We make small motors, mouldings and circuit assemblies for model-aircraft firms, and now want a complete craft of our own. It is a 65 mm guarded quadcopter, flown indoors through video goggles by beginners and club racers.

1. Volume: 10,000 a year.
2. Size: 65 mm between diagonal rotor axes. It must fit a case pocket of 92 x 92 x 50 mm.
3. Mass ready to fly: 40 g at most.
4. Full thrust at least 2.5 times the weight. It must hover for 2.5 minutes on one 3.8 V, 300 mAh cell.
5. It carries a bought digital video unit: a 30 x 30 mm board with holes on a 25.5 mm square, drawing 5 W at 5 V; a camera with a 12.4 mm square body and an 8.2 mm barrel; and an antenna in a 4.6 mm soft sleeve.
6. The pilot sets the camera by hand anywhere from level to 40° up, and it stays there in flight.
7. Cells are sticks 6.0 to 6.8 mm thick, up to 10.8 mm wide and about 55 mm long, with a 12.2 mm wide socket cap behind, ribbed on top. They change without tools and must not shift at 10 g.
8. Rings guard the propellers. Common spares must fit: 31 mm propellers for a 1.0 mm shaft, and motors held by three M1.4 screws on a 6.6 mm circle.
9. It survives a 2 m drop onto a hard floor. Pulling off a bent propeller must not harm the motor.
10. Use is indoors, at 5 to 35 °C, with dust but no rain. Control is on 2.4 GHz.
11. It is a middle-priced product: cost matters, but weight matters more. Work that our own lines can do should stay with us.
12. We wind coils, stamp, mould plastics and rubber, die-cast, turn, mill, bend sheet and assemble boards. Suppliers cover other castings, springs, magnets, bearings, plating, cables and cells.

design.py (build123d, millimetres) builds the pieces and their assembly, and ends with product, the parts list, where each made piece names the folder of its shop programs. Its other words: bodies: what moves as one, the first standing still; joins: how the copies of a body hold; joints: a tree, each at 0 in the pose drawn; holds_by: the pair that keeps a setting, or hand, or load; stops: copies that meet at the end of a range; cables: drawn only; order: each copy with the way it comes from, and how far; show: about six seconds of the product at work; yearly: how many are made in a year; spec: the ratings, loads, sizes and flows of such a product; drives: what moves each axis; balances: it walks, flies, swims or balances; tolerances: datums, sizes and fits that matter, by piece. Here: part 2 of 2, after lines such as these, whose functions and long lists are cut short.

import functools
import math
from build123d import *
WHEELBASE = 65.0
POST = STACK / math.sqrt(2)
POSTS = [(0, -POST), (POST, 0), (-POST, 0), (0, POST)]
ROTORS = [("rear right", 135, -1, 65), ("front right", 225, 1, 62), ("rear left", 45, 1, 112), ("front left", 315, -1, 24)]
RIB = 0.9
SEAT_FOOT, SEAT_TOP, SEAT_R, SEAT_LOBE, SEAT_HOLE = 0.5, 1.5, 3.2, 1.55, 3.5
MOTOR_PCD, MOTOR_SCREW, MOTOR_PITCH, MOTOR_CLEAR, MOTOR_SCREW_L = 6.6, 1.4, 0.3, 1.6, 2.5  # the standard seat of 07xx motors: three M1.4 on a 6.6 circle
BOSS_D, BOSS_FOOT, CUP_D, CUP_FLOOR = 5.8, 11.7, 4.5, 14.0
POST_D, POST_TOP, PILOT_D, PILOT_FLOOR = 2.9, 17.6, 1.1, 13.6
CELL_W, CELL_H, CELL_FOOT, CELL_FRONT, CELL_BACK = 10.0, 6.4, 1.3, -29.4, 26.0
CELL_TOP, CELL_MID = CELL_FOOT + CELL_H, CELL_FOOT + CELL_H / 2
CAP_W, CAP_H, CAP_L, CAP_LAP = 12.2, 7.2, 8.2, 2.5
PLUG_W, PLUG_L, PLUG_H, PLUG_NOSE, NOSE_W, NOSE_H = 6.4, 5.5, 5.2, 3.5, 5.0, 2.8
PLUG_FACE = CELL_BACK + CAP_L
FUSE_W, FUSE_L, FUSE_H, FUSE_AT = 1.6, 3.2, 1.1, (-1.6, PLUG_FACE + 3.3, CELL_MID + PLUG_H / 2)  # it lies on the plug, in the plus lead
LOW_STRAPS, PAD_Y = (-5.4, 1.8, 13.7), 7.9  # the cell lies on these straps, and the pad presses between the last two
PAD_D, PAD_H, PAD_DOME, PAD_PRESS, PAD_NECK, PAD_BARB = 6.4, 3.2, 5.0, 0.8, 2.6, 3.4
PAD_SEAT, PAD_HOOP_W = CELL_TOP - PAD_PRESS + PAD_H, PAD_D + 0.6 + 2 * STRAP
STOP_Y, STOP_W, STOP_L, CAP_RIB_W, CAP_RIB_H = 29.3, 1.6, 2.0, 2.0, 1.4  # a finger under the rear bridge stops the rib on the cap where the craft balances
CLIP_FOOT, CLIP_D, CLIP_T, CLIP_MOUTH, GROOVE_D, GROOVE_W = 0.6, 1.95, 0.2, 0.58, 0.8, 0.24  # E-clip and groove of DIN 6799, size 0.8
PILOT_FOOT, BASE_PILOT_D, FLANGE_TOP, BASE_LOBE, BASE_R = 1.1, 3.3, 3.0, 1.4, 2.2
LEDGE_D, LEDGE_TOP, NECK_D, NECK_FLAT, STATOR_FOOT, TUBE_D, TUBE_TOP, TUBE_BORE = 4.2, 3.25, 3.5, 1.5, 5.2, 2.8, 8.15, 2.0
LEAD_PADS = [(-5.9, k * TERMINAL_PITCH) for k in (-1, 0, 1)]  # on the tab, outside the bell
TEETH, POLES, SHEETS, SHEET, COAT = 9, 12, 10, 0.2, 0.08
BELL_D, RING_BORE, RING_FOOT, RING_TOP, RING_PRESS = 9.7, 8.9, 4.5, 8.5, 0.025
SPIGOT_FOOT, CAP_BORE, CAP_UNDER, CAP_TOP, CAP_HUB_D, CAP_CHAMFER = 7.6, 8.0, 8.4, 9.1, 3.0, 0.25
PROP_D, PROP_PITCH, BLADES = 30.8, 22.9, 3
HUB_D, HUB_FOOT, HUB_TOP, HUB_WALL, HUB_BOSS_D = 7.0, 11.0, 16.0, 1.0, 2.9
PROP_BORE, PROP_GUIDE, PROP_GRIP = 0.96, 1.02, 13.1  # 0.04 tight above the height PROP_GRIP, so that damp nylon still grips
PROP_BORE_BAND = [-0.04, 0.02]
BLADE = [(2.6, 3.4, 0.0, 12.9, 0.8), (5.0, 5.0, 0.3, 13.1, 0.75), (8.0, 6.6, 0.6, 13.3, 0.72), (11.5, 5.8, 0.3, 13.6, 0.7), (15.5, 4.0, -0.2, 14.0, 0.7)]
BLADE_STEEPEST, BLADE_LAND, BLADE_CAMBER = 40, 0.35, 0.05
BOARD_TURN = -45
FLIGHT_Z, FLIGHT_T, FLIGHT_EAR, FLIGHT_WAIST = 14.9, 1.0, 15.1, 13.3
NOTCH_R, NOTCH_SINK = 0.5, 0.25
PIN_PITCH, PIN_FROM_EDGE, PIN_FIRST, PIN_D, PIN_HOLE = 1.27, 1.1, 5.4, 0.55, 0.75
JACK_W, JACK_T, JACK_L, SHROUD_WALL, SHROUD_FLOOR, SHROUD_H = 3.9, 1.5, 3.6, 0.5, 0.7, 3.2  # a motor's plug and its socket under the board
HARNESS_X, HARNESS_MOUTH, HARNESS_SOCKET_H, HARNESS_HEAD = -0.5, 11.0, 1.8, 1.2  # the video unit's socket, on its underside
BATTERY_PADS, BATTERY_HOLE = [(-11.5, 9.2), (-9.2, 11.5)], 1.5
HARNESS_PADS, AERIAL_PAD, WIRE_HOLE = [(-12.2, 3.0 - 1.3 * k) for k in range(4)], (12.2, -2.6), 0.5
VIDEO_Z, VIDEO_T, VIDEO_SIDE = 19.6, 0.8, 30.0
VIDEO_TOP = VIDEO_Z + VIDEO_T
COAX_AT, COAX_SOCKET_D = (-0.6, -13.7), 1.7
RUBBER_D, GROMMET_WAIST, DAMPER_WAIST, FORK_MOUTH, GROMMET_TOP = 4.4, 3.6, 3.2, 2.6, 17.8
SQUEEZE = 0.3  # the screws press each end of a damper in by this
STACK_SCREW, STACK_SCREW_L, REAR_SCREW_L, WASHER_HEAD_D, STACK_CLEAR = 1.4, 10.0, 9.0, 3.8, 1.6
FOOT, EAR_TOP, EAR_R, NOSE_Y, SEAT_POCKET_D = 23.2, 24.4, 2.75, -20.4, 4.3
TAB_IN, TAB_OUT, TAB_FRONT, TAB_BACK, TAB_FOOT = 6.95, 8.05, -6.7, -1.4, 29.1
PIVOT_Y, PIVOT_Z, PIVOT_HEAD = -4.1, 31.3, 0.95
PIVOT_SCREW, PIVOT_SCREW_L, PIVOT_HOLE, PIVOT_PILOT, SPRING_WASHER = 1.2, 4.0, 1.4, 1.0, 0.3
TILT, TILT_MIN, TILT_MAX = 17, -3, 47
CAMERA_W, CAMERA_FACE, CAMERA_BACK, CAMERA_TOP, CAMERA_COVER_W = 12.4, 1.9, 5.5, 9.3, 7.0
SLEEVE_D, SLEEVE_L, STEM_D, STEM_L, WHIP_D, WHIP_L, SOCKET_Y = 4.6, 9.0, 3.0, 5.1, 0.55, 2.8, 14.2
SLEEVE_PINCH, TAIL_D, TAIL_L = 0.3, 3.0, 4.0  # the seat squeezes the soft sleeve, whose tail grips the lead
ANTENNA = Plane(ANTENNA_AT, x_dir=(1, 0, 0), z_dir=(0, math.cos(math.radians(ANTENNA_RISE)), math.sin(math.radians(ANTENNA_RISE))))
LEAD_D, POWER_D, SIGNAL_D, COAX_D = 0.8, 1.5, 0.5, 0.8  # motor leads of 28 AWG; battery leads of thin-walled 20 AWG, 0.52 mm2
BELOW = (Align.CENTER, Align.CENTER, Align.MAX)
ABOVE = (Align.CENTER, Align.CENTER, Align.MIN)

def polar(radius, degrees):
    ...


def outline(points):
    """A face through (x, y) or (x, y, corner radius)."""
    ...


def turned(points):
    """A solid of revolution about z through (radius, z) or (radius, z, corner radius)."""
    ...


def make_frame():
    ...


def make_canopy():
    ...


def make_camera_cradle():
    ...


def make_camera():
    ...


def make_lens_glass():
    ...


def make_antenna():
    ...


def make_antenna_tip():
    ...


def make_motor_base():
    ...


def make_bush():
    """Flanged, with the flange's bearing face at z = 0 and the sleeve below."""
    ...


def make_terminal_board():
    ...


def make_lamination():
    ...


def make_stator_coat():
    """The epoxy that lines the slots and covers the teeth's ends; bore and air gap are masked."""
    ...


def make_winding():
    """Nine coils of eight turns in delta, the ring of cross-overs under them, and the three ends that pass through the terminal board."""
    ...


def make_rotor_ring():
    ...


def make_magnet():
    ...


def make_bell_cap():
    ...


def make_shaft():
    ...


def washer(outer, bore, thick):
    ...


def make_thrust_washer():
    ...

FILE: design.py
def make_shaft_clip():
    """Open toward +x."""
    with BuildPart() as clip:
        with BuildSketch():
            Circle(CLIP_D / 2)
            Circle(GROOVE_D / 2, mode=Mode.SUBTRACT)
            add(outline([(0, -CLIP_MOUTH / 2), (0.35, -CLIP_MOUTH / 2), (1.0, -0.55), (1.0, 0.55), (0.35, CLIP_MOUTH / 2), (0, CLIP_MOUTH / 2)]), mode=Mode.SUBTRACT)
        extrude(amount=CLIP_T)
    return clip.part


# ================================================================ propellers
def blade_station(row, hand):
    """The plane across a blade and, in it, mid-chord, the way to the leading edge, the way square to that, and the crest of the camber line."""
    radius, chord, sweep, height, _ = row
    pitch = min(math.atan(PROP_PITCH / (2 * math.pi * radius)), math.radians(BLADE_STEEPEST))
    middle, lead, up = Vector(hand * sweep, height), Vector(hand * math.cos(pitch), math.sin(pitch)), Vector(-hand * math.sin(pitch), math.cos(pitch))
    return Plane.YZ.offset(radius), middle, lead, up, middle + up * BLADE_CAMBER * chord


def blade(hand):
    with BuildPart(mode=Mode.PRIVATE) as part:
        for row in BLADE:
            plane, middle, lead, up, crest = blade_station(row, hand)
            chord, thick, land = row[1], row[4], Vector(0, BLADE_LAND / 2)
            front, back = middle + lead * chord / 2, middle - lead * chord / 2
            with BuildSketch(plane):
                with BuildLine():
                    Spline(front + land, crest + up * thick / 2, back + land)
                    Line(back + land, back - land)
                    Spline(back - land, crest - up * thick / 2, front - land)
                    Line(front - land, front + land)
                make_face()
        loft()
        Cylinder(PROP_D / 2, 2 * HUB_TOP, mode=Mode.INTERSECT)
    return part.part


def hub_pocket():
    """Cores the hub out from below."""
    top = HUB_TOP - HUB_WALL
    return turned([(HUB_BOSS_D / 2, HUB_FOOT), (HUB_D / 2 - HUB_WALL + 0.05, HUB_FOOT), (HUB_D / 2 - HUB_WALL, top, 0.25), (HUB_BOSS_D / 2 + 0.05, top, 0.25)])


def hub_bore():
    return turned([(0, HUB_FOOT), (PROP_GUIDE / 2 + 0.2, HUB_FOOT), (PROP_GUIDE / 2, HUB_FOOT + 0.3), (PROP_GUIDE / 2, PROP_GRIP - 0.2), (PROP_BORE / 2, PROP_GRIP), (PROP_BORE / 2, HUB_TOP), (0, HUB_TOP)])


def hub_skin():
    return turned([(0, HUB_FOOT), (HUB_D / 2, HUB_FOOT), (HUB_D / 2, HUB_FOOT + 2.9), (HUB_D / 2 - 0.04, HUB_TOP, 0.3), (0, HUB_TOP)])


@functools.cache
def propeller(hand):
    with BuildPart() as prop:
        add(hub_skin())
        with PolarLocations(0, BLADES):
            add(blade(hand))
        add([hub_pocket(), hub_bore()], mode=Mode.SUBTRACT)
    return prop.part


def make_propeller_ccw():
    return propeller(1)


def make_propeller_cw():
    return propeller(-1)  # two of the four are of the other hand, so that their torques cancel


# ================================================================ boards and rubber
def on_board(x, y, z):
    """A point of the boards' own plan in the craft."""
    return list((Rot(0, 0, BOARD_TURN) * Pos(x, y, z)).position)


def motor_pins(bearing):
    """The three lead pins of the motor at that bearing, in the boards' plan; they lie toward the side posts."""
    out, toward = polar(1, bearing - BOARD_TURN), polar(1, bearing - BOARD_TURN + (90 if bearing in (315, 135) else -90))
    reach = FLIGHT_WAIST - PIN_FROM_EDGE
    return [(round(out[0] * reach + toward[0] * s, 3), round(out[1] * reach + toward[1] * s, 3)) for s in (PIN_FIRST + k * PIN_PITCH for k in range(3))]


def forks(waist):
    """The four corner holes of the 25.5 pattern, each open to its corner for the rubber to slide in."""
    with BuildSketch(mode=Mode.PRIVATE) as sketch:
        with PolarLocations(POST, 4, start_angle=45):
            Circle(waist / 2)
            Rectangle(5, FORK_MOUTH, align=(Align.MIN, Align.CENTER))
    return sketch.sketch


@functools.cache
def flight_plan():
    """On the half of each edge without a motor's socket, the three inner notches are plated, for the bare leads of a spare motor."""
    edge = [(FLIGHT_EAR, -FLIGHT_EAR), (FLIGHT_EAR, -11.6, 1.5), (FLIGHT_WAIST, -9.7, 1.5), (FLIGHT_WAIST, 9.7, 1.5), (FLIGHT_EAR, 11.6, 1.5)]
    with BuildSketch(mode=Mode.PRIVATE) as plan:
        add(outline([(x * c - y * s, x * s + y * c, *r) for c, s in ((1, 0), (0, 1), (-1, 0), (0, -1)) for x, y, *r in edge]))
        add(forks(GROMMET_WAIST), mode=Mode.SUBTRACT)
        with PolarLocations(0, 4):
            with Locations(*[(FLIGHT_WAIST + NOTCH_R - NOTCH_SINK, side * (PIN_FIRST + (k - 0.5) * PIN_PITCH)) for side in (1, -1) for k in range(4)]):
                Circle(NOTCH_R, mode=Mode.SUBTRACT)
    return plan.sketch


def make_flight_board():
    with BuildPart() as board:
        with BuildSketch():
            add(flight_plan())
            with Locations(*[pin for _, bearing, *_ in ROTORS for pin in motor_pins(bearing)]):
                Circle(PIN_HOLE / 2, mode=Mode.SUBTRACT)
            with Locations(*BATTERY_PADS):
                Circle(BATTERY_HOLE / 2, mode=Mode.SUBTRACT)
            with Locations(*HARNESS_PADS, AERIAL_PAD):
                Circle(WIRE_HOLE / 2, mode=Mode.SUBTRACT)
        extrude(amount=FLIGHT_T)
    return board.part


def make_motor_pin():
    """From the board's top face; its tail stands in the socket under the board."""
    with BuildPart() as pin:
        r, tip = PIN_D / 2, 0.4 - FLIGHT_T - SHROUD_H
        add(turned([(0, tip), (r - 0.15, tip), (r, tip + 0.3), (r, 0), (0.47, 0), (0.47, 0.8), (0.25, 1.15), (0.25, 2.3, 0.15), (0, 2.3)]))
    return pin.part


def jack_section(more=0.0):
    """Across a motor's plug, with the pins along y; two cut corners key it."""
    t, w = JACK_T / 2 + more, JACK_W / 2 + more
    return outline([(-t, -w), (t - 0.4, -w), (t, 0.4 - w), (t, w - 0.4), (t - 0.4, w), (-t, w)])


def make_motor_socket():
    """Hangs from the board's underside."""
    with BuildPart() as socket:
        Box(JACK_T + 2 * SHROUD_WALL, JACK_W + 2 * SHROUD_WALL, SHROUD_H, align=BELOW)
        with BuildSketch(Plane.XY.offset(-SHROUD_FLOOR)):
            add(jack_section(0.04))
        extrude(amount=-SHROUD_H, mode=Mode.SUBTRACT)
        with GridLocations(0, PIN_PITCH, 1, 3):
            Cylinder(PIN_D / 2 - 0.015, SHROUD_FLOOR, align=BELOW, mode=Mode.SUBTRACT)
    return socket.part


def make_motor_plug():
    with BuildPart() as plug:
        with BuildSketch(Plane.XY.offset(-SHROUD_FLOOR)):
            add(jack_section())
        extrude(amount=-JACK_L)
        chamfer(plug.edges().group_by(Axis.Z)[-1], 0.15)
        with Locations((0, 0, -SHROUD_FLOOR - JACK_L)):  # a rim for the fingernails
            Box(JACK_T + 0.6, JACK_W + 0.8, 0.5, align=ABOVE)
        with GridLocations(0, PIN_PITCH, 1, 3):
            Cylinder(PIN_D / 2 - 0.01, SHROUD_H, align=BELOW, mode=Mode.SUBTRACT)
    return plug.part


def grommet(foot, board, thick, top, hole, bore):
    with BuildPart() as rubber:
        r, waist = RUBBER_D / 2, hole / 2
        add(turned([(bore / 2, foot), (r, foot, 0.3), (r, board, 0.15), (waist, board), (waist, board + thick), (r, board + thick, 0.15), (r, top, 0.3), (bore / 2, top)]))
    return rubber.part


def make_grommet():
    return grommet(CUP_FLOOR, FLIGHT_Z, FLIGHT_T, GROMMET_TOP, GROMMET_WAIST, POST_D - 0.1)


def make_damper():
    return grommet(GROMMET_TOP - SQUEEZE, VIDEO_Z, VIDEO_T, FOOT + SQUEEZE, DAMPER_WAIST, STACK_CLEAR)


def blocks(rows, z=VIDEO_TOP):
    """Parts on a board: (x0, x1, y0, y1, height), standing on z or, with a negative height, hanging from it."""
    with BuildPart(mode=Mode.PRIVATE) as part:
        for x0, x1, y0, y1, height in rows:
            with Locations(((x0 + x1) / 2, (y0 + y1) / 2, z + height / 2)):
                Box(x1 - x0, y1 - y0, abs(height))
    return part.part


def make_video_board():
    with BuildPart() as board:  # the bought unit's parts are plain blocks
        with BuildSketch(Plane.XY.offset(VIDEO_Z)):
            Rectangle(VIDEO_SIDE, VIDEO_SIDE)
            add(forks(DAMPER_WAIST), mode=Mode.SUBTRACT)
        extrude(amount=VIDEO_T)
        with Locations((*COAX_AT, VIDEO_TOP)):
            Cylinder(COAX_SOCKET_D / 2, 1.25, align=ABOVE)
        add(blocks([(x, x + 1.0, y, y + 0.55, 0.75) for x in (-6.0, -4.6, -3.2, -1.8, -0.4) for y in (0.8, 1.8, 2.8, 4.0, 5.0, 6.2, 7.4, 8.6, 9.6)]))  # rows of chip capacitors
        add(blocks([(-7.6, -6.0, -14.2, -13.0, 1.3), (-5.2, -3.6, -14.2, -13.0, 1.3), (13.2, 14.3, -3.0, -2.2, 1.2), (-7.8, -6.8, 6.8, 7.6, 0.8), (-7.8, -6.8, 8.4, 9.2, 0.8)]))
    return board.part


def make_video_shield():
    """The dark cover over the video board's chips and coils."""
    with BuildPart() as shield:
        add(blocks([(-14.4, 14.4, -10.3, 10.3, 0.2), (-10.3, 10.3, -12.2, 14.4, 0.2)]))
        add(blocks([(1.6, 14.3, -1.7, 9.9, 0.9), (10.8, 14.3, -10.2, -6.2, 1.6), (-11.6, -9.2, 6.4, 8.0, 2.0), (-11.6, -9.2, 8.2, 9.8, 2.0), (-6.0, 6.0, -9.0, -2.5, 0.8)]))
        add(blocks([(14.1, 14.4, -9.0, -7.4, 0.3)], VIDEO_TOP + 0.7), mode=Mode.SUBTRACT)  # the latch's slot
        add([make_video_board(), make_camera_clip(), make_video_usb(), make_bind_button(), make_video_socket()], mode=Mode.SUBTRACT)
    return shield.part


def make_video_can():
    with BuildPart() as can:
        add(blocks([(-9, 10, -7, 5, -1.2)], VIDEO_Z))
    return can.part


def make_camera_clip():
    with BuildPart() as clip:
        add(blocks([(-6.7, 5.7, 11.5, 13.1, 2.1)]))
        fillet(clip.edges().group_by(Axis.Z)[-1].filter_by(Axis.Y), 0.6)
    return clip.part


def make_video_usb():
    with BuildPart() as socket:  # USB-C receptacle, 8.94 x 3.26
        for width, height, depth, mode in ((8.94, 3.26, 7.0, Mode.ADD), (8.34, 2.56, 6.2, Mode.SUBTRACT)):
            with BuildSketch(Plane.YZ.offset(-VIDEO_SIDE / 2)):
                with Locations((1.4, VIDEO_TOP + 1.63)):
                    RectangleRounded(width, height, height / 2 - 0.2)
            extrude(amount=depth, mode=mode)
    return socket.part


def make_bind_button():
    with BuildPart() as button:
        add(blocks([(12.0, 14.3, -5.6, -3.8, 1.5), (12.4, 14.0, -6.0, -3.4, 0.4), (11.2, 12.0, -6.1, -2.2, 1.9)]))
    return button.part


def make_video_socket():
    with BuildPart() as socket:  # six-way service socket
        add(blocks([(3.5, 9.8, -14.4, -10.6, 1.9)]))
        add(blocks([(4.0, 9.3, -14.5, -14.1, 0.9)], VIDEO_TOP + 0.5), mode=Mode.SUBTRACT)
    return socket.part


def harness_nose(play):
    """Six ways at 1.0 pitch, keyed by a rib."""
    level, end = VIDEO_Z - HARNESS_SOCKET_H / 2 - 0.45, HARNESS_MOUTH + 2.4
    return blocks([(HARNESS_X - 3.3 - play, HARNESS_X + 3.3 + play, HARNESS_MOUTH, end, 0.9), (HARNESS_X + 2.0, HARNESS_X + 2.8, HARNESS_MOUTH, end, 1.15)], level)


def make_harness_socket():
    with BuildPart() as socket:
        add(blocks([(HARNESS_X - 4.0, HARNESS_X + 4.0, HARNESS_MOUTH, HARNESS_MOUTH + 3.2, -HARNESS_SOCKET_H)], VIDEO_Z))
        add(harness_nose(-0.02), mode=Mode.SUBTRACT)
    return socket.part


def make_harness_plug():
    with BuildPart() as plug:
        add(blocks([(HARNESS_X - 3.8, HARNESS_X + 3.8, HARNESS_MOUTH - HARNESS_HEAD, HARNESS_MOUTH, 1.3)], VIDEO_Z - HARNESS_SOCKET_H / 2 - 0.65))
        add(harness_nose(0))
    return plug.part


def make_antenna_plug():
    with BuildPart() as plug:  # U.FL
        with Locations((*COAX_AT, VIDEO_TOP + 0.3)):
            Cylinder(1.25, 1.7, align=ABOVE)
        add(blocks([(COAX_AT[0] - 0.7, COAX_AT[0] + 0.7, COAX_AT[1], COAX_AT[1] + 3.1, 1.0)], VIDEO_TOP + 1.0))
        with Locations((*COAX_AT, VIDEO_TOP)):
            Cylinder(COAX_SOCKET_D / 2 - 0.015, 1.3, align=ABOVE, mode=Mode.SUBTRACT)
    return plug.part


# ================================================================ battery and screws
def make_battery():
    with BuildPart() as cell:
        with Locations((0, CELL_FRONT, CELL_FOOT)):
            Box(CELL_W, CELL_BACK + CAP_LAP - CELL_FRONT, CELL_H, align=(Align.CENTER, Align.MIN, Align.MIN))
        fillet(cell.edges(), 0.25)
    return cell.part


def make_battery_cap():
    with BuildPart() as cap:
        with Locations((0, CELL_BACK + CAP_L / 2, CELL_MID)):
            Box(CAP_W, CAP_L, CAP_H)
        fillet(cap.edges(), 0.4)
        with Locations((0, STOP_Y, CELL_MID + CAP_H / 2)):  # the rib that marks its upper side
            Box(CAP_RIB_W, PLUG_FACE - STOP_Y - 0.5, CAP_RIB_H, align=(Align.CENTER, Align.MIN, Align.MIN))
        with Locations((0, CELL_BACK, CELL_MID)):  # it laps the cell's end
            Box(CELL_W, 2 * CAP_LAP, CELL_H, mode=Mode.SUBTRACT)
        add(plug_nose(-0.06), mode=Mode.SUBTRACT)
    return cap.part


def plug_nose(play):
    """Keyed by two cut corners."""
    w, h = (NOSE_W + play) / 2, (NOSE_H + play) / 2
    with BuildPart(mode=Mode.PRIVATE) as nose:
        with BuildSketch(Plane((0, PLUG_FACE, CELL_MID), x_dir=(1, 0, 0), z_dir=(0, -1, 0))):
            add(outline([(-w, -h), (w, -h), (w, h - 0.8), (w - 0.8, h), (0.8 - w, h), (-w, h - 0.8)]))
        extrude(amount=PLUG_NOSE)
    return nose.part


def make_battery_plug():
    """It pulls out to the rear, by two ribbed sides that stand clear behind and under the guards."""
    with BuildPart() as plug:
        with Locations((0, PLUG_FACE + PLUG_L / 2, CELL_MID)):
            Box(PLUG_W, PLUG_L, PLUG_H)
            fillet(plug.edges().group_by(Axis.Y)[-1], 0.5)
            with GridLocations(PLUG_W, 1.3, 2, 3):
                Cylinder(0.35, PLUG_H, mode=Mode.SUBTRACT)
        add(plug_nose(0))
    return plug.part


def make_fuse():
    """A chip fuse, lengthwise along y."""
    with BuildPart() as fuse:
        Box(FUSE_W, FUSE_L, FUSE_H, align=ABOVE)
    return fuse.part


def make_battery_pad():
    """A domed bumper, hanging from its seat; its barbed stem is pulled up through the hoop."""
    r = PAD_D / 2
    rim = PAD_DOME - math.sqrt(PAD_DOME**2 - r**2) - PAD_H
    with BuildPart() as pad:
        with BuildSketch(Plane.XZ):
            with BuildLine():
                TangentArc((0, -PAD_H), (r, rim), tangent=(1, 0))
                Polyline((r, rim), (r, 0), (PAD_NECK / 2, 0), (PAD_NECK / 2, RIB), (PAD_BARB / 2, RIB), (PAD_NECK / 2 - 0.4, RIB + 1.2), (0, RIB + 1.2), (0, -PAD_H))
            make_face()
        revolve(axis=Axis.Z)
    return pad.part


def cross_screw(d, length, head, point):
    """A screw with a cross recess in a head of that profile."""
    top = head[-1][1]
    with BuildPart() as screw:
        add(turned([(0, -length), (d / 2 - point, -length), (d / 2, 1.5 * point - length), (d / 2, 0), *head]))
        for turn in (20, 110):
            with BuildSketch(Plane.XZ.rotated((0, 0, turn))):
                add(outline([(-0.3, top - 0.45), (0.3, top - 0.45), (0.7 * d, top), (-0.7 * d, top)]))
            extrude(amount=0.16, both=True, mode=Mode.SUBTRACT)
    return screw.part


def make_stack_screw(length=STACK_SCREW_L):
    return cross_screw(STACK_SCREW, length, [(WASHER_HEAD_D / 2, 0), (WASHER_HEAD_D / 2, 0.25, 0.1), (1.35, 0.25), (1.1, 0.75, 0.8), (0, 0.75)], 0.35)


def make_rear_screw():
    return make_stack_screw(REAR_SCREW_L)


def make_motor_screw():
    return cross_screw(MOTOR_SCREW, MOTOR_SCREW_L, [(1.2, 0), (1.2, SEAT_FOOT, 0.2), (0, SEAT_FOOT)], 0.12)


def make_pivot_screw():
    with BuildPart() as screw:
        with BuildSketch():
            RegularPolygon(1.25, 6)
        extrude(amount=PIVOT_HEAD)
        add(turned([(0, 0), (1.3, 0), (1.3, PIVOT_HEAD - 0.3), (1.0, PIVOT_HEAD), (0, PIVOT_HEAD)]), mode=Mode.INTERSECT)
        add(turned([(0, -PIVOT_SCREW_L), (0.4, -PIVOT_SCREW_L), (PIVOT_SCREW / 2, 0.35 - PIVOT_SCREW_L), (PIVOT_SCREW / 2, 0), (0, 0)]))
    return screw.part


def make_spring_washer():
    return washer(2.4, PIVOT_SCREW + 0.1, SPRING_WASHER)  # curved to 0.55 when free, and drawn flat as it sits


# ================================================================ assembly
STATORS = [Pos(*polar(WHEELBASE / 2, bearing)) * Rot(0, 0, bearing) for _, bearing, *_ in ROTORS]
PROPS = [(Pos(*polar(WHEELBASE / 2, bearing)) * Rot(0, 0, angle), spin) for _, bearing, spin, angle in ROTORS]
BOARDS = Rot(0, 0, BOARD_TURN)
JACKS = [BOARDS * Pos(*motor_pins(bearing)[1], FLIGHT_Z) * Rot(0, 0, bearing - BOARD_TURN) for _, bearing, *_ in ROTORS]
CAMERA = Pos(0, PIVOT_Y, PIVOT_Z) * Rot(-TILT, 0, 0)
PIVOTS = [Pos(side * TAB_OUT, PIVOT_Y, PIVOT_Z) * Rot(0, side * 90, 0) for side in (1, -1)]

if __name__ == "__main__":
    base, bush, terminal, sheet, winding = make_motor_base(), make_bush(), make_terminal_board(), make_lamination(), make_winding()
    cap, ring, magnet, shaft, thrust, clip = make_bell_cap(), make_rotor_ring(), make_magnet(), make_shaft(), make_thrust_washer(), make_shaft_clip()
    motor_screw, stack_screw, pivot_screw, pin = make_motor_screw(), make_stack_screw(), make_pivot_screw(), make_motor_pin()
    lower_rubber, upper_rubber, spring_washer = make_grommet(), make_damper(), make_spring_washer()
    coat, motor_socket, motor_plug = make_stator_coat(), make_motor_socket(), make_motor_plug()
    assembly = Compound(children=[
        Pos() * make_frame(),  # Frame-1
        Pos() * make_canopy(),  # Canopy-1
        *[at * base for at in STATORS],  # Motor base
        *[at * end * bush for at in STATORS for end in (Pos(0, 0, TUBE_TOP), Pos(0, 0, PILOT_FOOT) * Rot(180, 0, 0))],  # Bush
        *[at * Pos(0, 0, LEDGE_TOP) * terminal for at in STATORS],  # Terminal board
        *[at * Pos(0, 0, STATOR_FOOT + k * SHEET) * sheet for at in STATORS for k in range(SHEETS)],  # Lamination
        *[at * Pos(0, 0, STATOR_FOOT) * coat for at in STATORS],  # Stator coat
        *[at * Pos(0, 0, STATOR_FOOT) * winding for at in STATORS],  # Winding
        *[at * cap for at in STATORS],  # Bell cap
        *[at * ring for at in STATORS],  # Rotor ring
        *[at * Rot(0, 0, k * 360 / POLES) * magnet for at in STATORS for k in range(POLES)],  # Magnet
        *[at * shaft for at in STATORS],  # Shaft
        *[at * Pos(0, 0, CLIP_FOOT + CLIP_T) * thrust for at in STATORS],  # Thrust washer
        *[at * Pos(0, 0, CLIP_FOOT) * clip for at in STATORS],  # Shaft clip
        *[at * Pos(*polar(MOTOR_PCD / 2, 120 * k), SEAT_FOOT) * Rot(180, 0, 0) * motor_screw for at in STATORS for k in range(3)],  # Motor screw
        *[at * make_propeller_cw() for at, spin in PROPS if spin < 0],  # Propeller CW
        *[at * make_propeller_ccw() for at, spin in PROPS if spin > 0],  # Propeller CCW
        BOARDS * Pos(0, 0, FLIGHT_Z) * make_flight_board(),  # Flight board-1
        *[BOARDS * Pos(x, y, FLIGHT_Z + FLIGHT_T) * pin for _, bearing, *_ in ROTORS for x, y in motor_pins(bearing)],  # Motor pin
        *[at * motor_socket for at in JACKS],  # Motor socket
        *[at * motor_plug for at in JACKS],  # Motor plug
        *[Pos(*at) * lower_rubber for at in POSTS],  # Grommet
        *[Pos(*at) * upper_rubber for at in POSTS],  # Damper
        BOARDS * make_video_board(),  # Video board-1
        BOARDS * make_video_shield(),  # Video shield-1
        BOARDS * make_video_can(),  # Video can-1
        BOARDS * make_camera_clip(),  # Camera socket-1
        BOARDS * make_video_usb(),  # Video USB socket-1
        BOARDS * make_bind_button(),  # Bind button-1
        BOARDS * make_video_socket(),  # Video socket-1
        BOARDS * make_harness_socket(),  # Harness socket-1
        BOARDS * make_harness_plug(),  # Harness plug-1
        BOARDS * make_antenna_plug(),  # Antenna plug-1
        *[Pos(*at, EAR_TOP) * stack_screw for at in POSTS[:3]],  # Stack screw
        Pos(*POSTS[3], FOOT) * make_rear_screw(),  # Rear screw-1
        CAMERA * make_camera_cradle(),  # Camera cradle-1
        CAMERA * make_camera(),  # Camera-1
        CAMERA * make_lens_glass(),  # Lens glass-1
        *[at * spring_washer for at in PIVOTS],  # Spring washer
        *[at * Pos(0, 0, SPRING_WASHER) * Rot(0, 0, 30) * pivot_screw for at in PIVOTS],  # Pivot screw
        ANTENNA.location * make_antenna(),  # Antenna-1
        ANTENNA.location * make_antenna_tip(),  # Antenna tip-1
        Pos(0, PAD_Y, PAD_SEAT) * make_battery_pad(),  # Battery pad-1
        Pos() * make_battery(),  # Battery-1
        Pos() * make_battery_cap(),  # Battery cap-1
        Pos() * make_battery_plug(),  # Battery plug-1
        Pos(*FUSE_AT) * make_fuse(),  # Fuse-1
    ])


# ================================================================ product
def copies(piece, motor, each=1):
    """The copies of a piece in the motor of that number, 1 to 4."""
    return [f"{piece}-{(motor - 1) * each + k + 1}" for k in range(each)]


def numbers(piece, count):
    return [f"{piece}-{k + 1}" for k in range(count)]


def thread(d, length, pitch):
    return [{"male": True, "d": d, "pitch": pitch, "from": [0, 0, 0], "to": [0, 0, -length]}]


UP, DOWN = [0, 0, 1], [0, 0, -1]
MOTORS = (1, 2, 3, 4)
PROPELLER = {1: "Propeller CW-1", 2: "Propeller CCW-1", 3: "Propeller CCW-2", 4: "Propeller CW-2"}
VIDEO_UNIT = "digital HD video transmitter 5 V 5 W, 25.5 mm holes"

VIDEO_PARTS = ["Video board-1", "Video shield-1", "Video can-1", "Camera socket-1", "Video USB socket-1", "Bind button-1", "Video socket-1", "Harness socket-1"]
CAMERA_UNIT = "HD camera of the video unit, 1/2 inch sensor, with coaxial lead"
ANTENNA_UNIT = "5.8 GHz dipole antenna in an elastomer sleeve, with coaxial lead"
BATTERY_UNIT = "1S LiHV battery 3.8 V 300 mAh 75C with two-pin socket"
VIEW = list(CAMERA.y_axis.direction * -1)


def motor_joins(m):
    base, cap, ring, shaft, coat, sheets = f"Motor base-{m}", f"Bell cap-{m}", f"Rotor ring-{m}", f"Shaft-{m}", f"Stator coat-{m}", copies("Lamination", m, SHEETS)
    return [*[[bush, base, "press"] for bush in copies("Bush", m, 2)], [f"Terminal board-{m}", base, "glue"], *[[sheet, base, "glue"] for sheet in sheets],
            *[[a, b, "glue"] for a, b in zip(sheets, sheets[1:])], [coat, sheets[0], "glue"], [f"Winding-{m}", coat, "tie"], [f"Winding-{m}", f"Terminal board-{m}", "solder"],
            [ring, cap, "press"], *[[magnet, ring, "glue"] for magnet in copies("Magnet", m, POLES)],
            [shaft, cap, "press"], [f"Shaft clip-{m}", shaft, "snap"], [PROPELLER[m], shaft, "press"],
            *[[f"Motor {part}-{m}", pin, "press"] for part in ("socket", "plug") for pin in copies("Motor pin", m, 3)]]


def motor_steps(m):
    put = lambda names, way, travel: {"put": names, "from": way, "travel": travel}
    sheets, bushes = copies("Lamination", m, SHEETS), copies("Bush", m, 2)
    return [
        {"group": f"stator {m}", "steps": [{"put": sheets[:1]}, *[put([sheet], UP, 5) for sheet in sheets[1:]], {"put": [f"Stator coat-{m}"], "in_place": "poured"}, {"put": [f"Winding-{m}"], "in_place": "wound"}]},
        # the finished bell is balanced to G 6.3 with a dab of putty inside the cap, which is left undrawn
        {"group": f"bell {m}", "steps": [{"put": [f"Bell cap-{m}"]}, put([f"Rotor ring-{m}"], DOWN, 6), *[put(copies("Magnet", m, POLES)[pole::2], DOWN, 6) for pole in (0, 1)], put([f"Shaft-{m}"], DOWN, 16)]},
        {"group": f"motor {m}", "steps": [{"put": [f"Motor base-{m}"]}, put(bushes[:1], UP, 5), put(bushes[1:], DOWN, 5), put([f"Terminal board-{m}"], UP, 8), put([f"@stator {m}"], UP, 8),
                                          put([f"@bell {m}"], UP, 12), put([f"Thrust washer-{m}"], DOWN, 4), put([f"Shaft clip-{m}"], [*polar(-1, ROTORS[m - 1][1]), 0], 4)]}]


def cable(d, finish, *points):
    """Through (point, direction) or (point, direction, body)."""
    return {"d": d, "finish": finish, "through": [[p[2] if len(p) > 2 else "frame", list(p[0]), list(p[1])] for p in points]}


def motor_lead(m, k):
    """From its pad under the terminal board, between the inner struts, under the guard and up into the motor's plug."""
    bearing = ROTORS[m - 1][1]
    side, at = (1 if bearing in (315, 135) else -1), STATORS[m - 1]
    there = lambda x, y, z: (at * Pos(x, side * y, z)).position
    way = lambda x, y, z: there(x, y, z) - there(0, 0, 0)
    pad, pin = LEAD_PADS[k], PIN_FIRST + k * PIN_PITCH
    return cable(LEAD_D, "black rubber", (there(*pad, LEDGE_TOP - LEAD_D / 2), way(-1, 0, -0.1)), (there(-12.5, pin - 4.2, 2.6), way(-1, 0.45, 0.25)),
                 (on_board(*motor_pins(bearing)[k], FLIGHT_Z - SHROUD_FLOOR - JACK_L), UP))


def battery_lead(k):
    """From its pad in a loop ahead of the rear bridge, under that and along the cap into the plug; the loop pays out 2 mm more than the plug needs to come free. Plus is on the right, and ends on the front of the fuse."""
    end = ((1.3, PLUG_FACE + 3, CELL_MID + PLUG_H / 2), (-0.25, 0.8, -1))
    if k == 0:
        end = ((-FUSE_AT[0], FUSE_AT[1] - FUSE_L / 2 + 0.5, FUSE_AT[2] + FUSE_H + POWER_D / 2), (-0.1, 1, 0))
    way = [(on_board(*BATTERY_PADS[1], FLIGHT_Z + FLIGHT_T + POWER_D / 2), (1, 0.45, 0.75)), ((4.1, 17.4, 18.8), (0.35, 1, 0.4)), ((4.8, 21.6, 18.7), (0, 1, -0.45)), ((4.3, 24.4, 15.7), (-0.25, 0.35, -1)),
           ((3.0, 25.9, 11.3), (-0.3, 0.7, -1)), ((2.2, 29.3, 9.1), (-0.1, 1, -0.2)), ((1.9, 33.9, 9.0), (-0.1, 1, -0.15)), end]
    return cable(POWER_D, ("red rubber", "black rubber")[k], *[[((2 * k - 1) * x, y, z) for x, y, z in point] for point in way])


def harness_wire(k):
    """Soldered to the flight board; it bends between the boards to its plug, with length enough to plug that in before the video unit is lowered."""
    (x, y), across, level = HARNESS_PADS[k], HARNESS_X - 2.5 + k, VIDEO_Z - 1.75
    return cable(SIGNAL_D, ("red rubber", "black rubber", "white rubber", "grey rubber")[k], (on_board(x, y, FLIGHT_Z + FLIGHT_T), on_board(0.2, 0, 1)), (on_board(x + 2.6, y, level), on_board(1, 0, 0)),
                 (on_board(across - 2.5 - k, y, level), on_board(1, 0, 0)), (on_board(across, 5.5, level), on_board(0, 1, 0)),
                 (on_board(across, HARNESS_MOUTH - HARNESS_HEAD, VIDEO_Z - HARNESS_SOCKET_H / 2), on_board(0, 1, 0)))


# both coaxial leads lie in a loop under the canopy, so that it lifts off far enough to unplug them
CAMERA_LEAD = cable(COAX_D, "black rubber", ((CAMERA * Pos(0, CAMERA_BACK, CAMERA_TOP - 2)).position, CAMERA.y_axis.direction, "camera"), ((3.3, 8.0, 31.8), (0.35, 0.45, -0.85)),
                    ((1.2, 14.2, 26.6), (-0.9, 0.1, -0.4)), ((-3.0, 10.2, 24.9), (0, -1, -0.2)), ((2.0, 5.8, 23.2), (1, 0, -0.25)), (on_board(-0.5, 11.5, VIDEO_TOP + 1.5), on_board(0, 1, 0)))
ANTENNA_LEAD = cable(COAX_D, "black rubber", (ANTENNA.from_local_coords((0, 0, -SLEEVE_L - TAIL_L)), -ANTENNA.z_dir), ((-3.4, 7.0, 28.8), (-0.35, -0.2, -1)), ((-2.6, 2.5, 22.9), (0.6, -0.75, -0.2)),
                     ((0.4, -2.0, 22.2), (-0.03, -1, 0)), ((-3.2, -5.6, 22.0), (-1, -0.1, 0)), (on_board(COAX_AT[0], COAX_AT[1] + 3.1, VIDEO_TOP + 1.5), on_board(0, -1, 0)))
AERIAL = cable(SIGNAL_D, "grey rubber", (on_board(*AERIAL_PAD, FLIGHT_Z), DOWN), ((4.4, -6.0, 11.8), (-0.2, 1, 0)), ((3.6, 10.0, 11.6), (0, 1, -0.05)), ((3.6, 18.5, 10.2), (0, 1, -0.1)))  # a quarter wave, 31 long


product = {
    "name": "65 mm guarded FPV micro quadcopter",
    "yearly": 10000,
    "balances": True,
    "pieces": {
        "Frame": {"folder": "frame", "material": "PP", "finish": "#262628 plastic"},
        "Canopy": {"folder": "canopy", "material": "PA6", "finish": "#62d2bd plastic"},
        "Camera cradle": {"folder": "camera_cradle", "material": "PA6", "finish": "black plastic"},
        "Propeller CW": {"folder": "propeller_cw", "material": "PA6", "finish": "#1c1c1e plastic"},
        "Propeller CCW": {"folder": "propeller_ccw", "material": "PA6", "finish": "#1c1c1e plastic"},
        "Motor base": {"folder": "motor_base", "material": "aluminium 6061-T6", "finish": "#1c1c1e anodised aluminium",
                       "threads": [{"male": False, "d": MOTOR_SCREW, "pitch": MOTOR_PITCH, "from": [*polar(MOTOR_PCD / 2, 120 * k), SEAT_TOP], "to": [*polar(MOTOR_PCD / 2, 120 * k), FLANGE_TOP]} for k in range(3)]},
        "Bell cap": {"folder": "bell_cap", "material": "aluminium 6061-T6", "finish": "#0e6b55 anodised aluminium"},
        "Rotor ring": {"folder": "rotor_ring", "material": "free-cutting steel 11SMnPb30", "finish": "blackened steel"},
        "Lamination": {"folder": "lamination", "material": "electrical steel M270-35A", "finish": "steel"},
        "Terminal board": {"folder": "terminal_board", "material": "FR4", "finish": "#2b2b21 plastic"},
        "Flight board": {"folder": "flight_board", "material": "FR4", "finish": "#2b2b21 plastic"},
        "Stator coat": {"bought": "epoxy resin, insulating powder for stators, class H", "material": "resin", "finish": "green plastic", "grams": 0.015},
        "Winding": {"bought": "enamelled copper wire 0.18 mm, grade 1, class 200, three-phase winding of an 0702 motor, 27000 rpm/V", "material": "copper", "finish": "copper", "grams": 0.16},
        "Magnet": {"bought": "NdFeB N48SH arc magnet 2.8 x 1.7 x 0.8, to 150 C", "material": "steel", "finish": "nickel", "grams": 0.028},
        "Bush": {"bought": "flanged sintered bronze bush 1 x 2 x 1.5", "material": "sintered bronze", "finish": "bronze", "grams": 0.03},
        "Shaft": {"bought": "hardened and ground stainless motor shaft 1 x 15, knurled under the bell, grooved for its clip", "material": "stainless steel 420", "finish": "steel", "grams": 0.09},
        "Thrust washer": {"bought": "hard polished stainless shim washer 1 x 2.2 x 0.1", "material": "stainless spring steel 301", "finish": "stainless steel", "grams": 0.002},  # it carries the lift, on the oiled flange of the lower bush
        "Shaft clip": {"bought": "E-clip for a 0.8 groove, to DIN 6799", "material": "spring steel", "finish": "blackened steel", "grams": 0.003},
        "Motor screw": {"bought": "cross-recess wafer-head screw M1.4 x 2.5 with thread-locking patch", "material": "steel", "finish": "blackened steel", "grams": 0.04, "threads": thread(MOTOR_SCREW, MOTOR_SCREW_L, MOTOR_PITCH)},
        "Stack screw": {"bought": "washer-head tapping screw 1.4 x 10", "material": "steel", "finish": "#6c6e72 steel", "grams": 0.14, "threads": thread(STACK_SCREW, STACK_SCREW_L, -0.45)},
        "Rear screw": {"bought": "washer-head tapping screw 1.4 x 9", "material": "steel", "finish": "#6c6e72 steel", "grams": 0.13, "threads": thread(STACK_SCREW, REAR_SCREW_L, -0.45)},
        "Pivot screw": {"bought": "hexagon-head tapping screw 1.2 x 4", "material": "steel", "finish": "blackened steel", "grams": 0.06, "threads": thread(PIVOT_SCREW, PIVOT_SCREW_L, -0.4)},
        "Spring washer": {"bought": "curved spring washer 1.3 x 2.4 x 0.15", "material": "spring steel", "finish": "blackened steel", "grams": 0.004},
        "Motor pin": {"bought": "gold-plated turned header pin 0.55 mm, 5 A, 12 A peak", "material": "brass C360", "finish": "gold", "grams": 0.016},
        "Motor socket": {"bought": "keyed three-way shroud, 1.27 pitch", "material": "PA6", "finish": "black plastic", "grams": 0.03},
        "Motor plug": {"bought": "keyed three-way plug with turned contacts, 1.27 pitch, 5 A, 12 A peak", "material": "PA6", "finish": "black plastic", "grams": 0.05},
        "Grommet": {"folder": "grommet", "material": "silicone", "finish": "black rubber"},  # 45 Shore A, as are damper and pad
        "Damper": {"folder": "damper", "material": "silicone", "finish": "black rubber"},
        "Video board": {"bought": VIDEO_UNIT, "material": "FR4", "finish": "#4d4a32 plastic", "grams": 2.4},
        "Video shield": {"bought": VIDEO_UNIT, "material": "steel", "finish": "#2e2e32 plastic", "grams": 0.9},
        "Video can": {"bought": VIDEO_UNIT, "material": "steel", "finish": "blackened steel", "grams": 1.1},
        "Camera socket": {"bought": VIDEO_UNIT, "material": "steel", "finish": "stainless steel", "grams": 0.15},
        "Video USB socket": {"bought": VIDEO_UNIT, "material": "steel", "finish": "stainless steel", "grams": 0.45},
        "Bind button": {"bought": VIDEO_UNIT, "material": "steel", "finish": "stainless steel", "grams": 0.03},
        "Video socket": {"bought": VIDEO_UNIT, "material": "PA6", "finish": "light grey plastic", "grams": 0.07},
        "Harness socket": {"bought": VIDEO_UNIT, "material": "PA6", "finish": "black plastic", "grams": 0.05},
        "Harness plug": {"bought": "keyed six-way low-profile plug, 1.0 pitch, 1.5 A", "material": "PA6", "finish": "black plastic", "grams": 0.04},
        "Camera": {"bought": CAMERA_UNIT, "material": "PC", "finish": "black plastic", "grams": 3.05},
        "Lens glass": {"bought": CAMERA_UNIT, "material": "glass", "finish": "#3f6f66 glass", "grams": 0.05},
        "Antenna": {"bought": ANTENNA_UNIT, "material": "TPE", "finish": "#262628 plastic", "grams": 0.7},
        "Antenna tip": {"bought": ANTENNA_UNIT, "material": "copper", "finish": "steel", "grams": 0.01},
        "Antenna plug": {"bought": "U.FL coaxial plug", "material": "brass C360", "finish": "gold", "grams": 0.04},
        "Battery pad": {"folder": "battery_pad", "material": "silicone", "finish": "black rubber"},
        "Battery": {"bought": BATTERY_UNIT, "material": "aluminium", "finish": "#55565a plastic", "grams": 7.4},
        "Battery cap": {"bought": BATTERY_UNIT, "material": "PA6", "finish": "#303032 plastic", "grams": 0.7},
        "Battery plug": {"bought": "A30 keyed two-pin battery plug, 1 mm solid pins, angled, 30 A", "material": "PA6", "finish": "#303032 plastic", "grams": 0.35},
        "Fuse": {"bought": "fast chip fuse 3.2 x 1.6, 20 A", "material": "FR4", "finish": "light grey plastic", "grams": 0.02},
    },
    # the press fits that alone hold ring and propeller are gauged closer than their processes' usual bands
    "tolerances": {
        "Bell cap": {"features": [{"at": [(RING_BORE + RING_PRESS) / 2, 0, (SPIGOT_FOOT + RING_TOP) / 2], "size": "js7"}]},
        "Rotor ring": {"features": [{"at": [RING_BORE / 2, 0, (SPIGOT_FOOT + RING_TOP) / 2], "size": "JS7"}]},
        **{f"Propeller {hand}": {"features": [{"at": [PROP_BORE / 2, 0, (PROP_GRIP + HUB_TOP) / 2], "size": PROP_BORE_BAND}]} for hand in ("CW", "CCW")},
    },
    "bodies": {
        "frame": ["Frame-1"],
        # the thrust washer floats between clip and bush, and is counted with the rotor
        **{f"rotor {m}": [f"Bell cap-{m}", f"Rotor ring-{m}", f"Shaft-{m}", f"Shaft clip-{m}", f"Thrust washer-{m}", PROPELLER[m], *copies("Magnet", m, POLES)] for m in MOTORS},
        "camera": ["Camera cradle-1", "Camera-1", "Lens glass-1", *numbers("Pivot screw", 2), *numbers("Spring washer", 2)],
    },
    "joins": [
        *[join for m in MOTORS for join in motor_joins(m)],
        *[[name, "Flight board-1", "solder"] for name in numbers("Motor pin", 12)],
        ["Camera-1", "Camera cradle-1", "snap"], ["Antenna-1", "Canopy-1", "press"],
        ["Battery pad-1", "Frame-1", "snap"],  # the cell is slid in by hand, and the squeezed pad holds it on the straps
        ["Harness plug-1", "Harness socket-1", "press"],
        ["Battery plug-1", "Battery cap-1", "press"],
        ["Fuse-1", "Battery plug-1", "glue"],  # its rear end is also soldered to the plug's plus pin
        ["Antenna plug-1", "Video board-1", "press"],  # a U.FL plug snaps on, and it comes crimped to the antenna's lead
    ],
    "joints": [
        *[{"name": f"rotor {m}", "type": "hinge", "on": "frame", "moves": f"rotor {m}", "at": [*polar(WHEELBASE / 2, bearing), STATOR_FOOT], "axis": [0, 0, spin]} for m, (_, bearing, spin, _) in zip(MOTORS, ROTORS)],
        {"name": "camera tilt", "type": "hinge", "on": "frame", "moves": "camera", "at": [0, PIVOT_Y, PIVOT_Z], "axis": [-1, 0, 0], "range": [TILT_MIN - TILT, TILT_MAX - TILT], "holds_by": ["Camera cradle-1", "Canopy-1"]},
    ],
    "stops": [{"joint": "camera tilt", "at": TILT_MAX - TILT, "between": ["Camera cradle-1", "Canopy-1"]}, {"joint": "camera tilt", "at": TILT_MIN - TILT, "between": ["Camera-1", "Canopy-1"]}],
    # 0.35 mN m/A: 3.7 A for good at 35 C, 5 A for seconds, 12 A for the milliseconds of spinning up; 65,000 rpm with the propeller on
    # at 5 A the warm copper loses 2.8 W and the iron 0.5 W, which in the propeller's wash (22 K/W) would make about 100 C; the controllers ease the motors back at a reckoned 80 C
    "drives": [{"joint": f"rotor {m}", "by": [f"Winding-{m}", copies("Magnet", m, POLES)[0]], "rated": 0.0013, "peak": 0.0042, "speed": 390000, "brake": False} for m in MOTORS],
    # Cell rail: 3.8 V from the battery (22.5 A) through the plug (30 A), the fuse on its plus side (20 A) and the two 20 AWG leads to J5. Pulling the plug stops the drives.
    #   It carries 7 A in a hover, 16 A at full throttle on the sagging cell, and 21.5 A for seconds with all four motors at 5 A; the board's planes warm by 20 K at 16 A and by 40 K at 21.5 A.
    #   The fuse opens on a shorted lead. There is no protection board: U1 watches the cell's voltage and warns the pilot, and the cell is charged off the craft.
    #   Motor m: bridge of six transistors with its controller U6 to U9, 5 A, through J1 to J4, the motor's plug and three leads; it senses its angle from the idle phase.
    #   While a motor spins up its controller holds the bridge to 40 % duty, so that 12 A in the winding take under 5 A from the cell.
    # 5 V rail: converter U4, 3 A, from the cell alone. The video unit takes 1 A and the serial port through J6 and the harness; it feeds the camera through the camera's lead and sends through the antenna's.
    # 3.3 V rail: regulator U5, 0.15 of its 0.5 A, through one diode from the 5 V rail or another from USB, for the controller U1, the gyro U2 and the receiver U3, whose aerial is on J8.
    "cables": [
        *[motor_lead(m, k) for m in MOTORS for k in range(3)],
        *[battery_lead(k) for k in range(2)],
        *[harness_wire(k) for k in range(4)],
        CAMERA_LEAD, ANTENNA_LEAD, AERIAL,
    ],
    "order": [
        *[step for m in MOTORS for step in motor_steps(m)],
        {"group": "flight board", "steps": [{"put": ["Flight board-1"]}, {"put": numbers("Motor pin", 12), "from": UP, "travel": 6}, {"put": numbers("Motor socket", 4), "from": DOWN, "travel": 5},
                                            *[{"put": [f"Grommet-{k + 1}"], "from": [x / POST, y / POST, 0], "travel": 8} for k, (x, y) in enumerate(POSTS)]]},
        {"group": "video", "steps": [{"put": VIDEO_PARTS}, {"put": ["Harness plug-1"], "from": on_board(0, -1, 0), "travel": 3.5},
                                     *[{"put": [f"Damper-{k + 1}"], "from": [x / POST, y / POST, 0], "travel": 8} for k, (x, y) in enumerate(POSTS)]]},
        {"group": "camera", "steps": [{"put": ["Camera-1", "Lens glass-1"]}, {"put": ["Camera cradle-1"], "from": VIEW, "travel": 14}]},
        {"group": "canopy", "steps": [{"put": ["Canopy-1"]}, {"put": ["@camera"], "path": [[0, 2, -1], [0, 0, -25]]},
                                      *[{"put": [f"{piece}-{k}"], "from": [side, 0, 0], "travel": 12} for k, side in ((1, 1), (2, -1)) for piece in ("Spring washer", "Pivot screw")],
                                      {"put": ["Antenna-1", "Antenna tip-1"], "from": list(ANTENNA.z_dir), "travel": 15}]},
        {"group": "battery plug", "steps": [{"put": ["Battery plug-1"]}, {"put": ["Fuse-1"], "from": UP, "travel": 4}]},
        {"put": ["Frame-1"]},
        {"put": ["Battery pad-1"], "from": DOWN, "travel": 14},
        *[{"put": [f"@motor {m}"], "from": UP, "travel": 20} for m in MOTORS],
        {"put": numbers("Motor screw", 12), "from": DOWN, "travel": 6},
        {"put": ["@flight board"], "from": UP, "travel": 12},
        {"put": numbers("Motor plug", 4), "from": DOWN, "travel": 5},
        {"put": ["@video"], "from": UP, "travel": 12},
        {"put": ["Rear screw-1"], "from": UP, "travel": 12},
        # the antenna's plug has gone through its seat and eye ahead of the sleeve; the canopy hangs over the stack while that and the camera's lead are plugged in
        {"put": ["Antenna plug-1"], "from": UP, "travel": 4},
        {"put": ["@canopy"], "from": UP, "travel": 25},
        {"put": numbers("Stack screw", 3), "from": UP, "travel": 24},
        {"put": list(PROPELLER.values()), "from": UP, "travel": 10},
        {"put": ["Battery-1", "Battery cap-1"], "from": [0, 1, 0], "travel": 75},
        {"put": ["@battery plug"], "from": [0, 1, 0], "travel": PLUG_NOSE + 1},
    ],
    "show": [
        {"move": {"camera tilt": TILT_MAX - TILT}, "seconds": 0.8},
        {"move": {f"rotor {m}": 720 for m in MOTORS}, "seconds": 1.6},
        {"move": {f"rotor {m}": 3600 for m in MOTORS}, "seconds": 2.4, "steady": True},
        {"move": {"camera tilt": TILT_MIN - TILT}, "seconds": 0.8},
        {"move": {"camera tilt": 0}, "seconds": 0.5},
    ],
    # 27 g dry and an 8 g cell
    "spec": {"grams": 35, "size": [82, 82, None], "volts": 3.8, "watts": 26, "run_hours": 0.042},
}
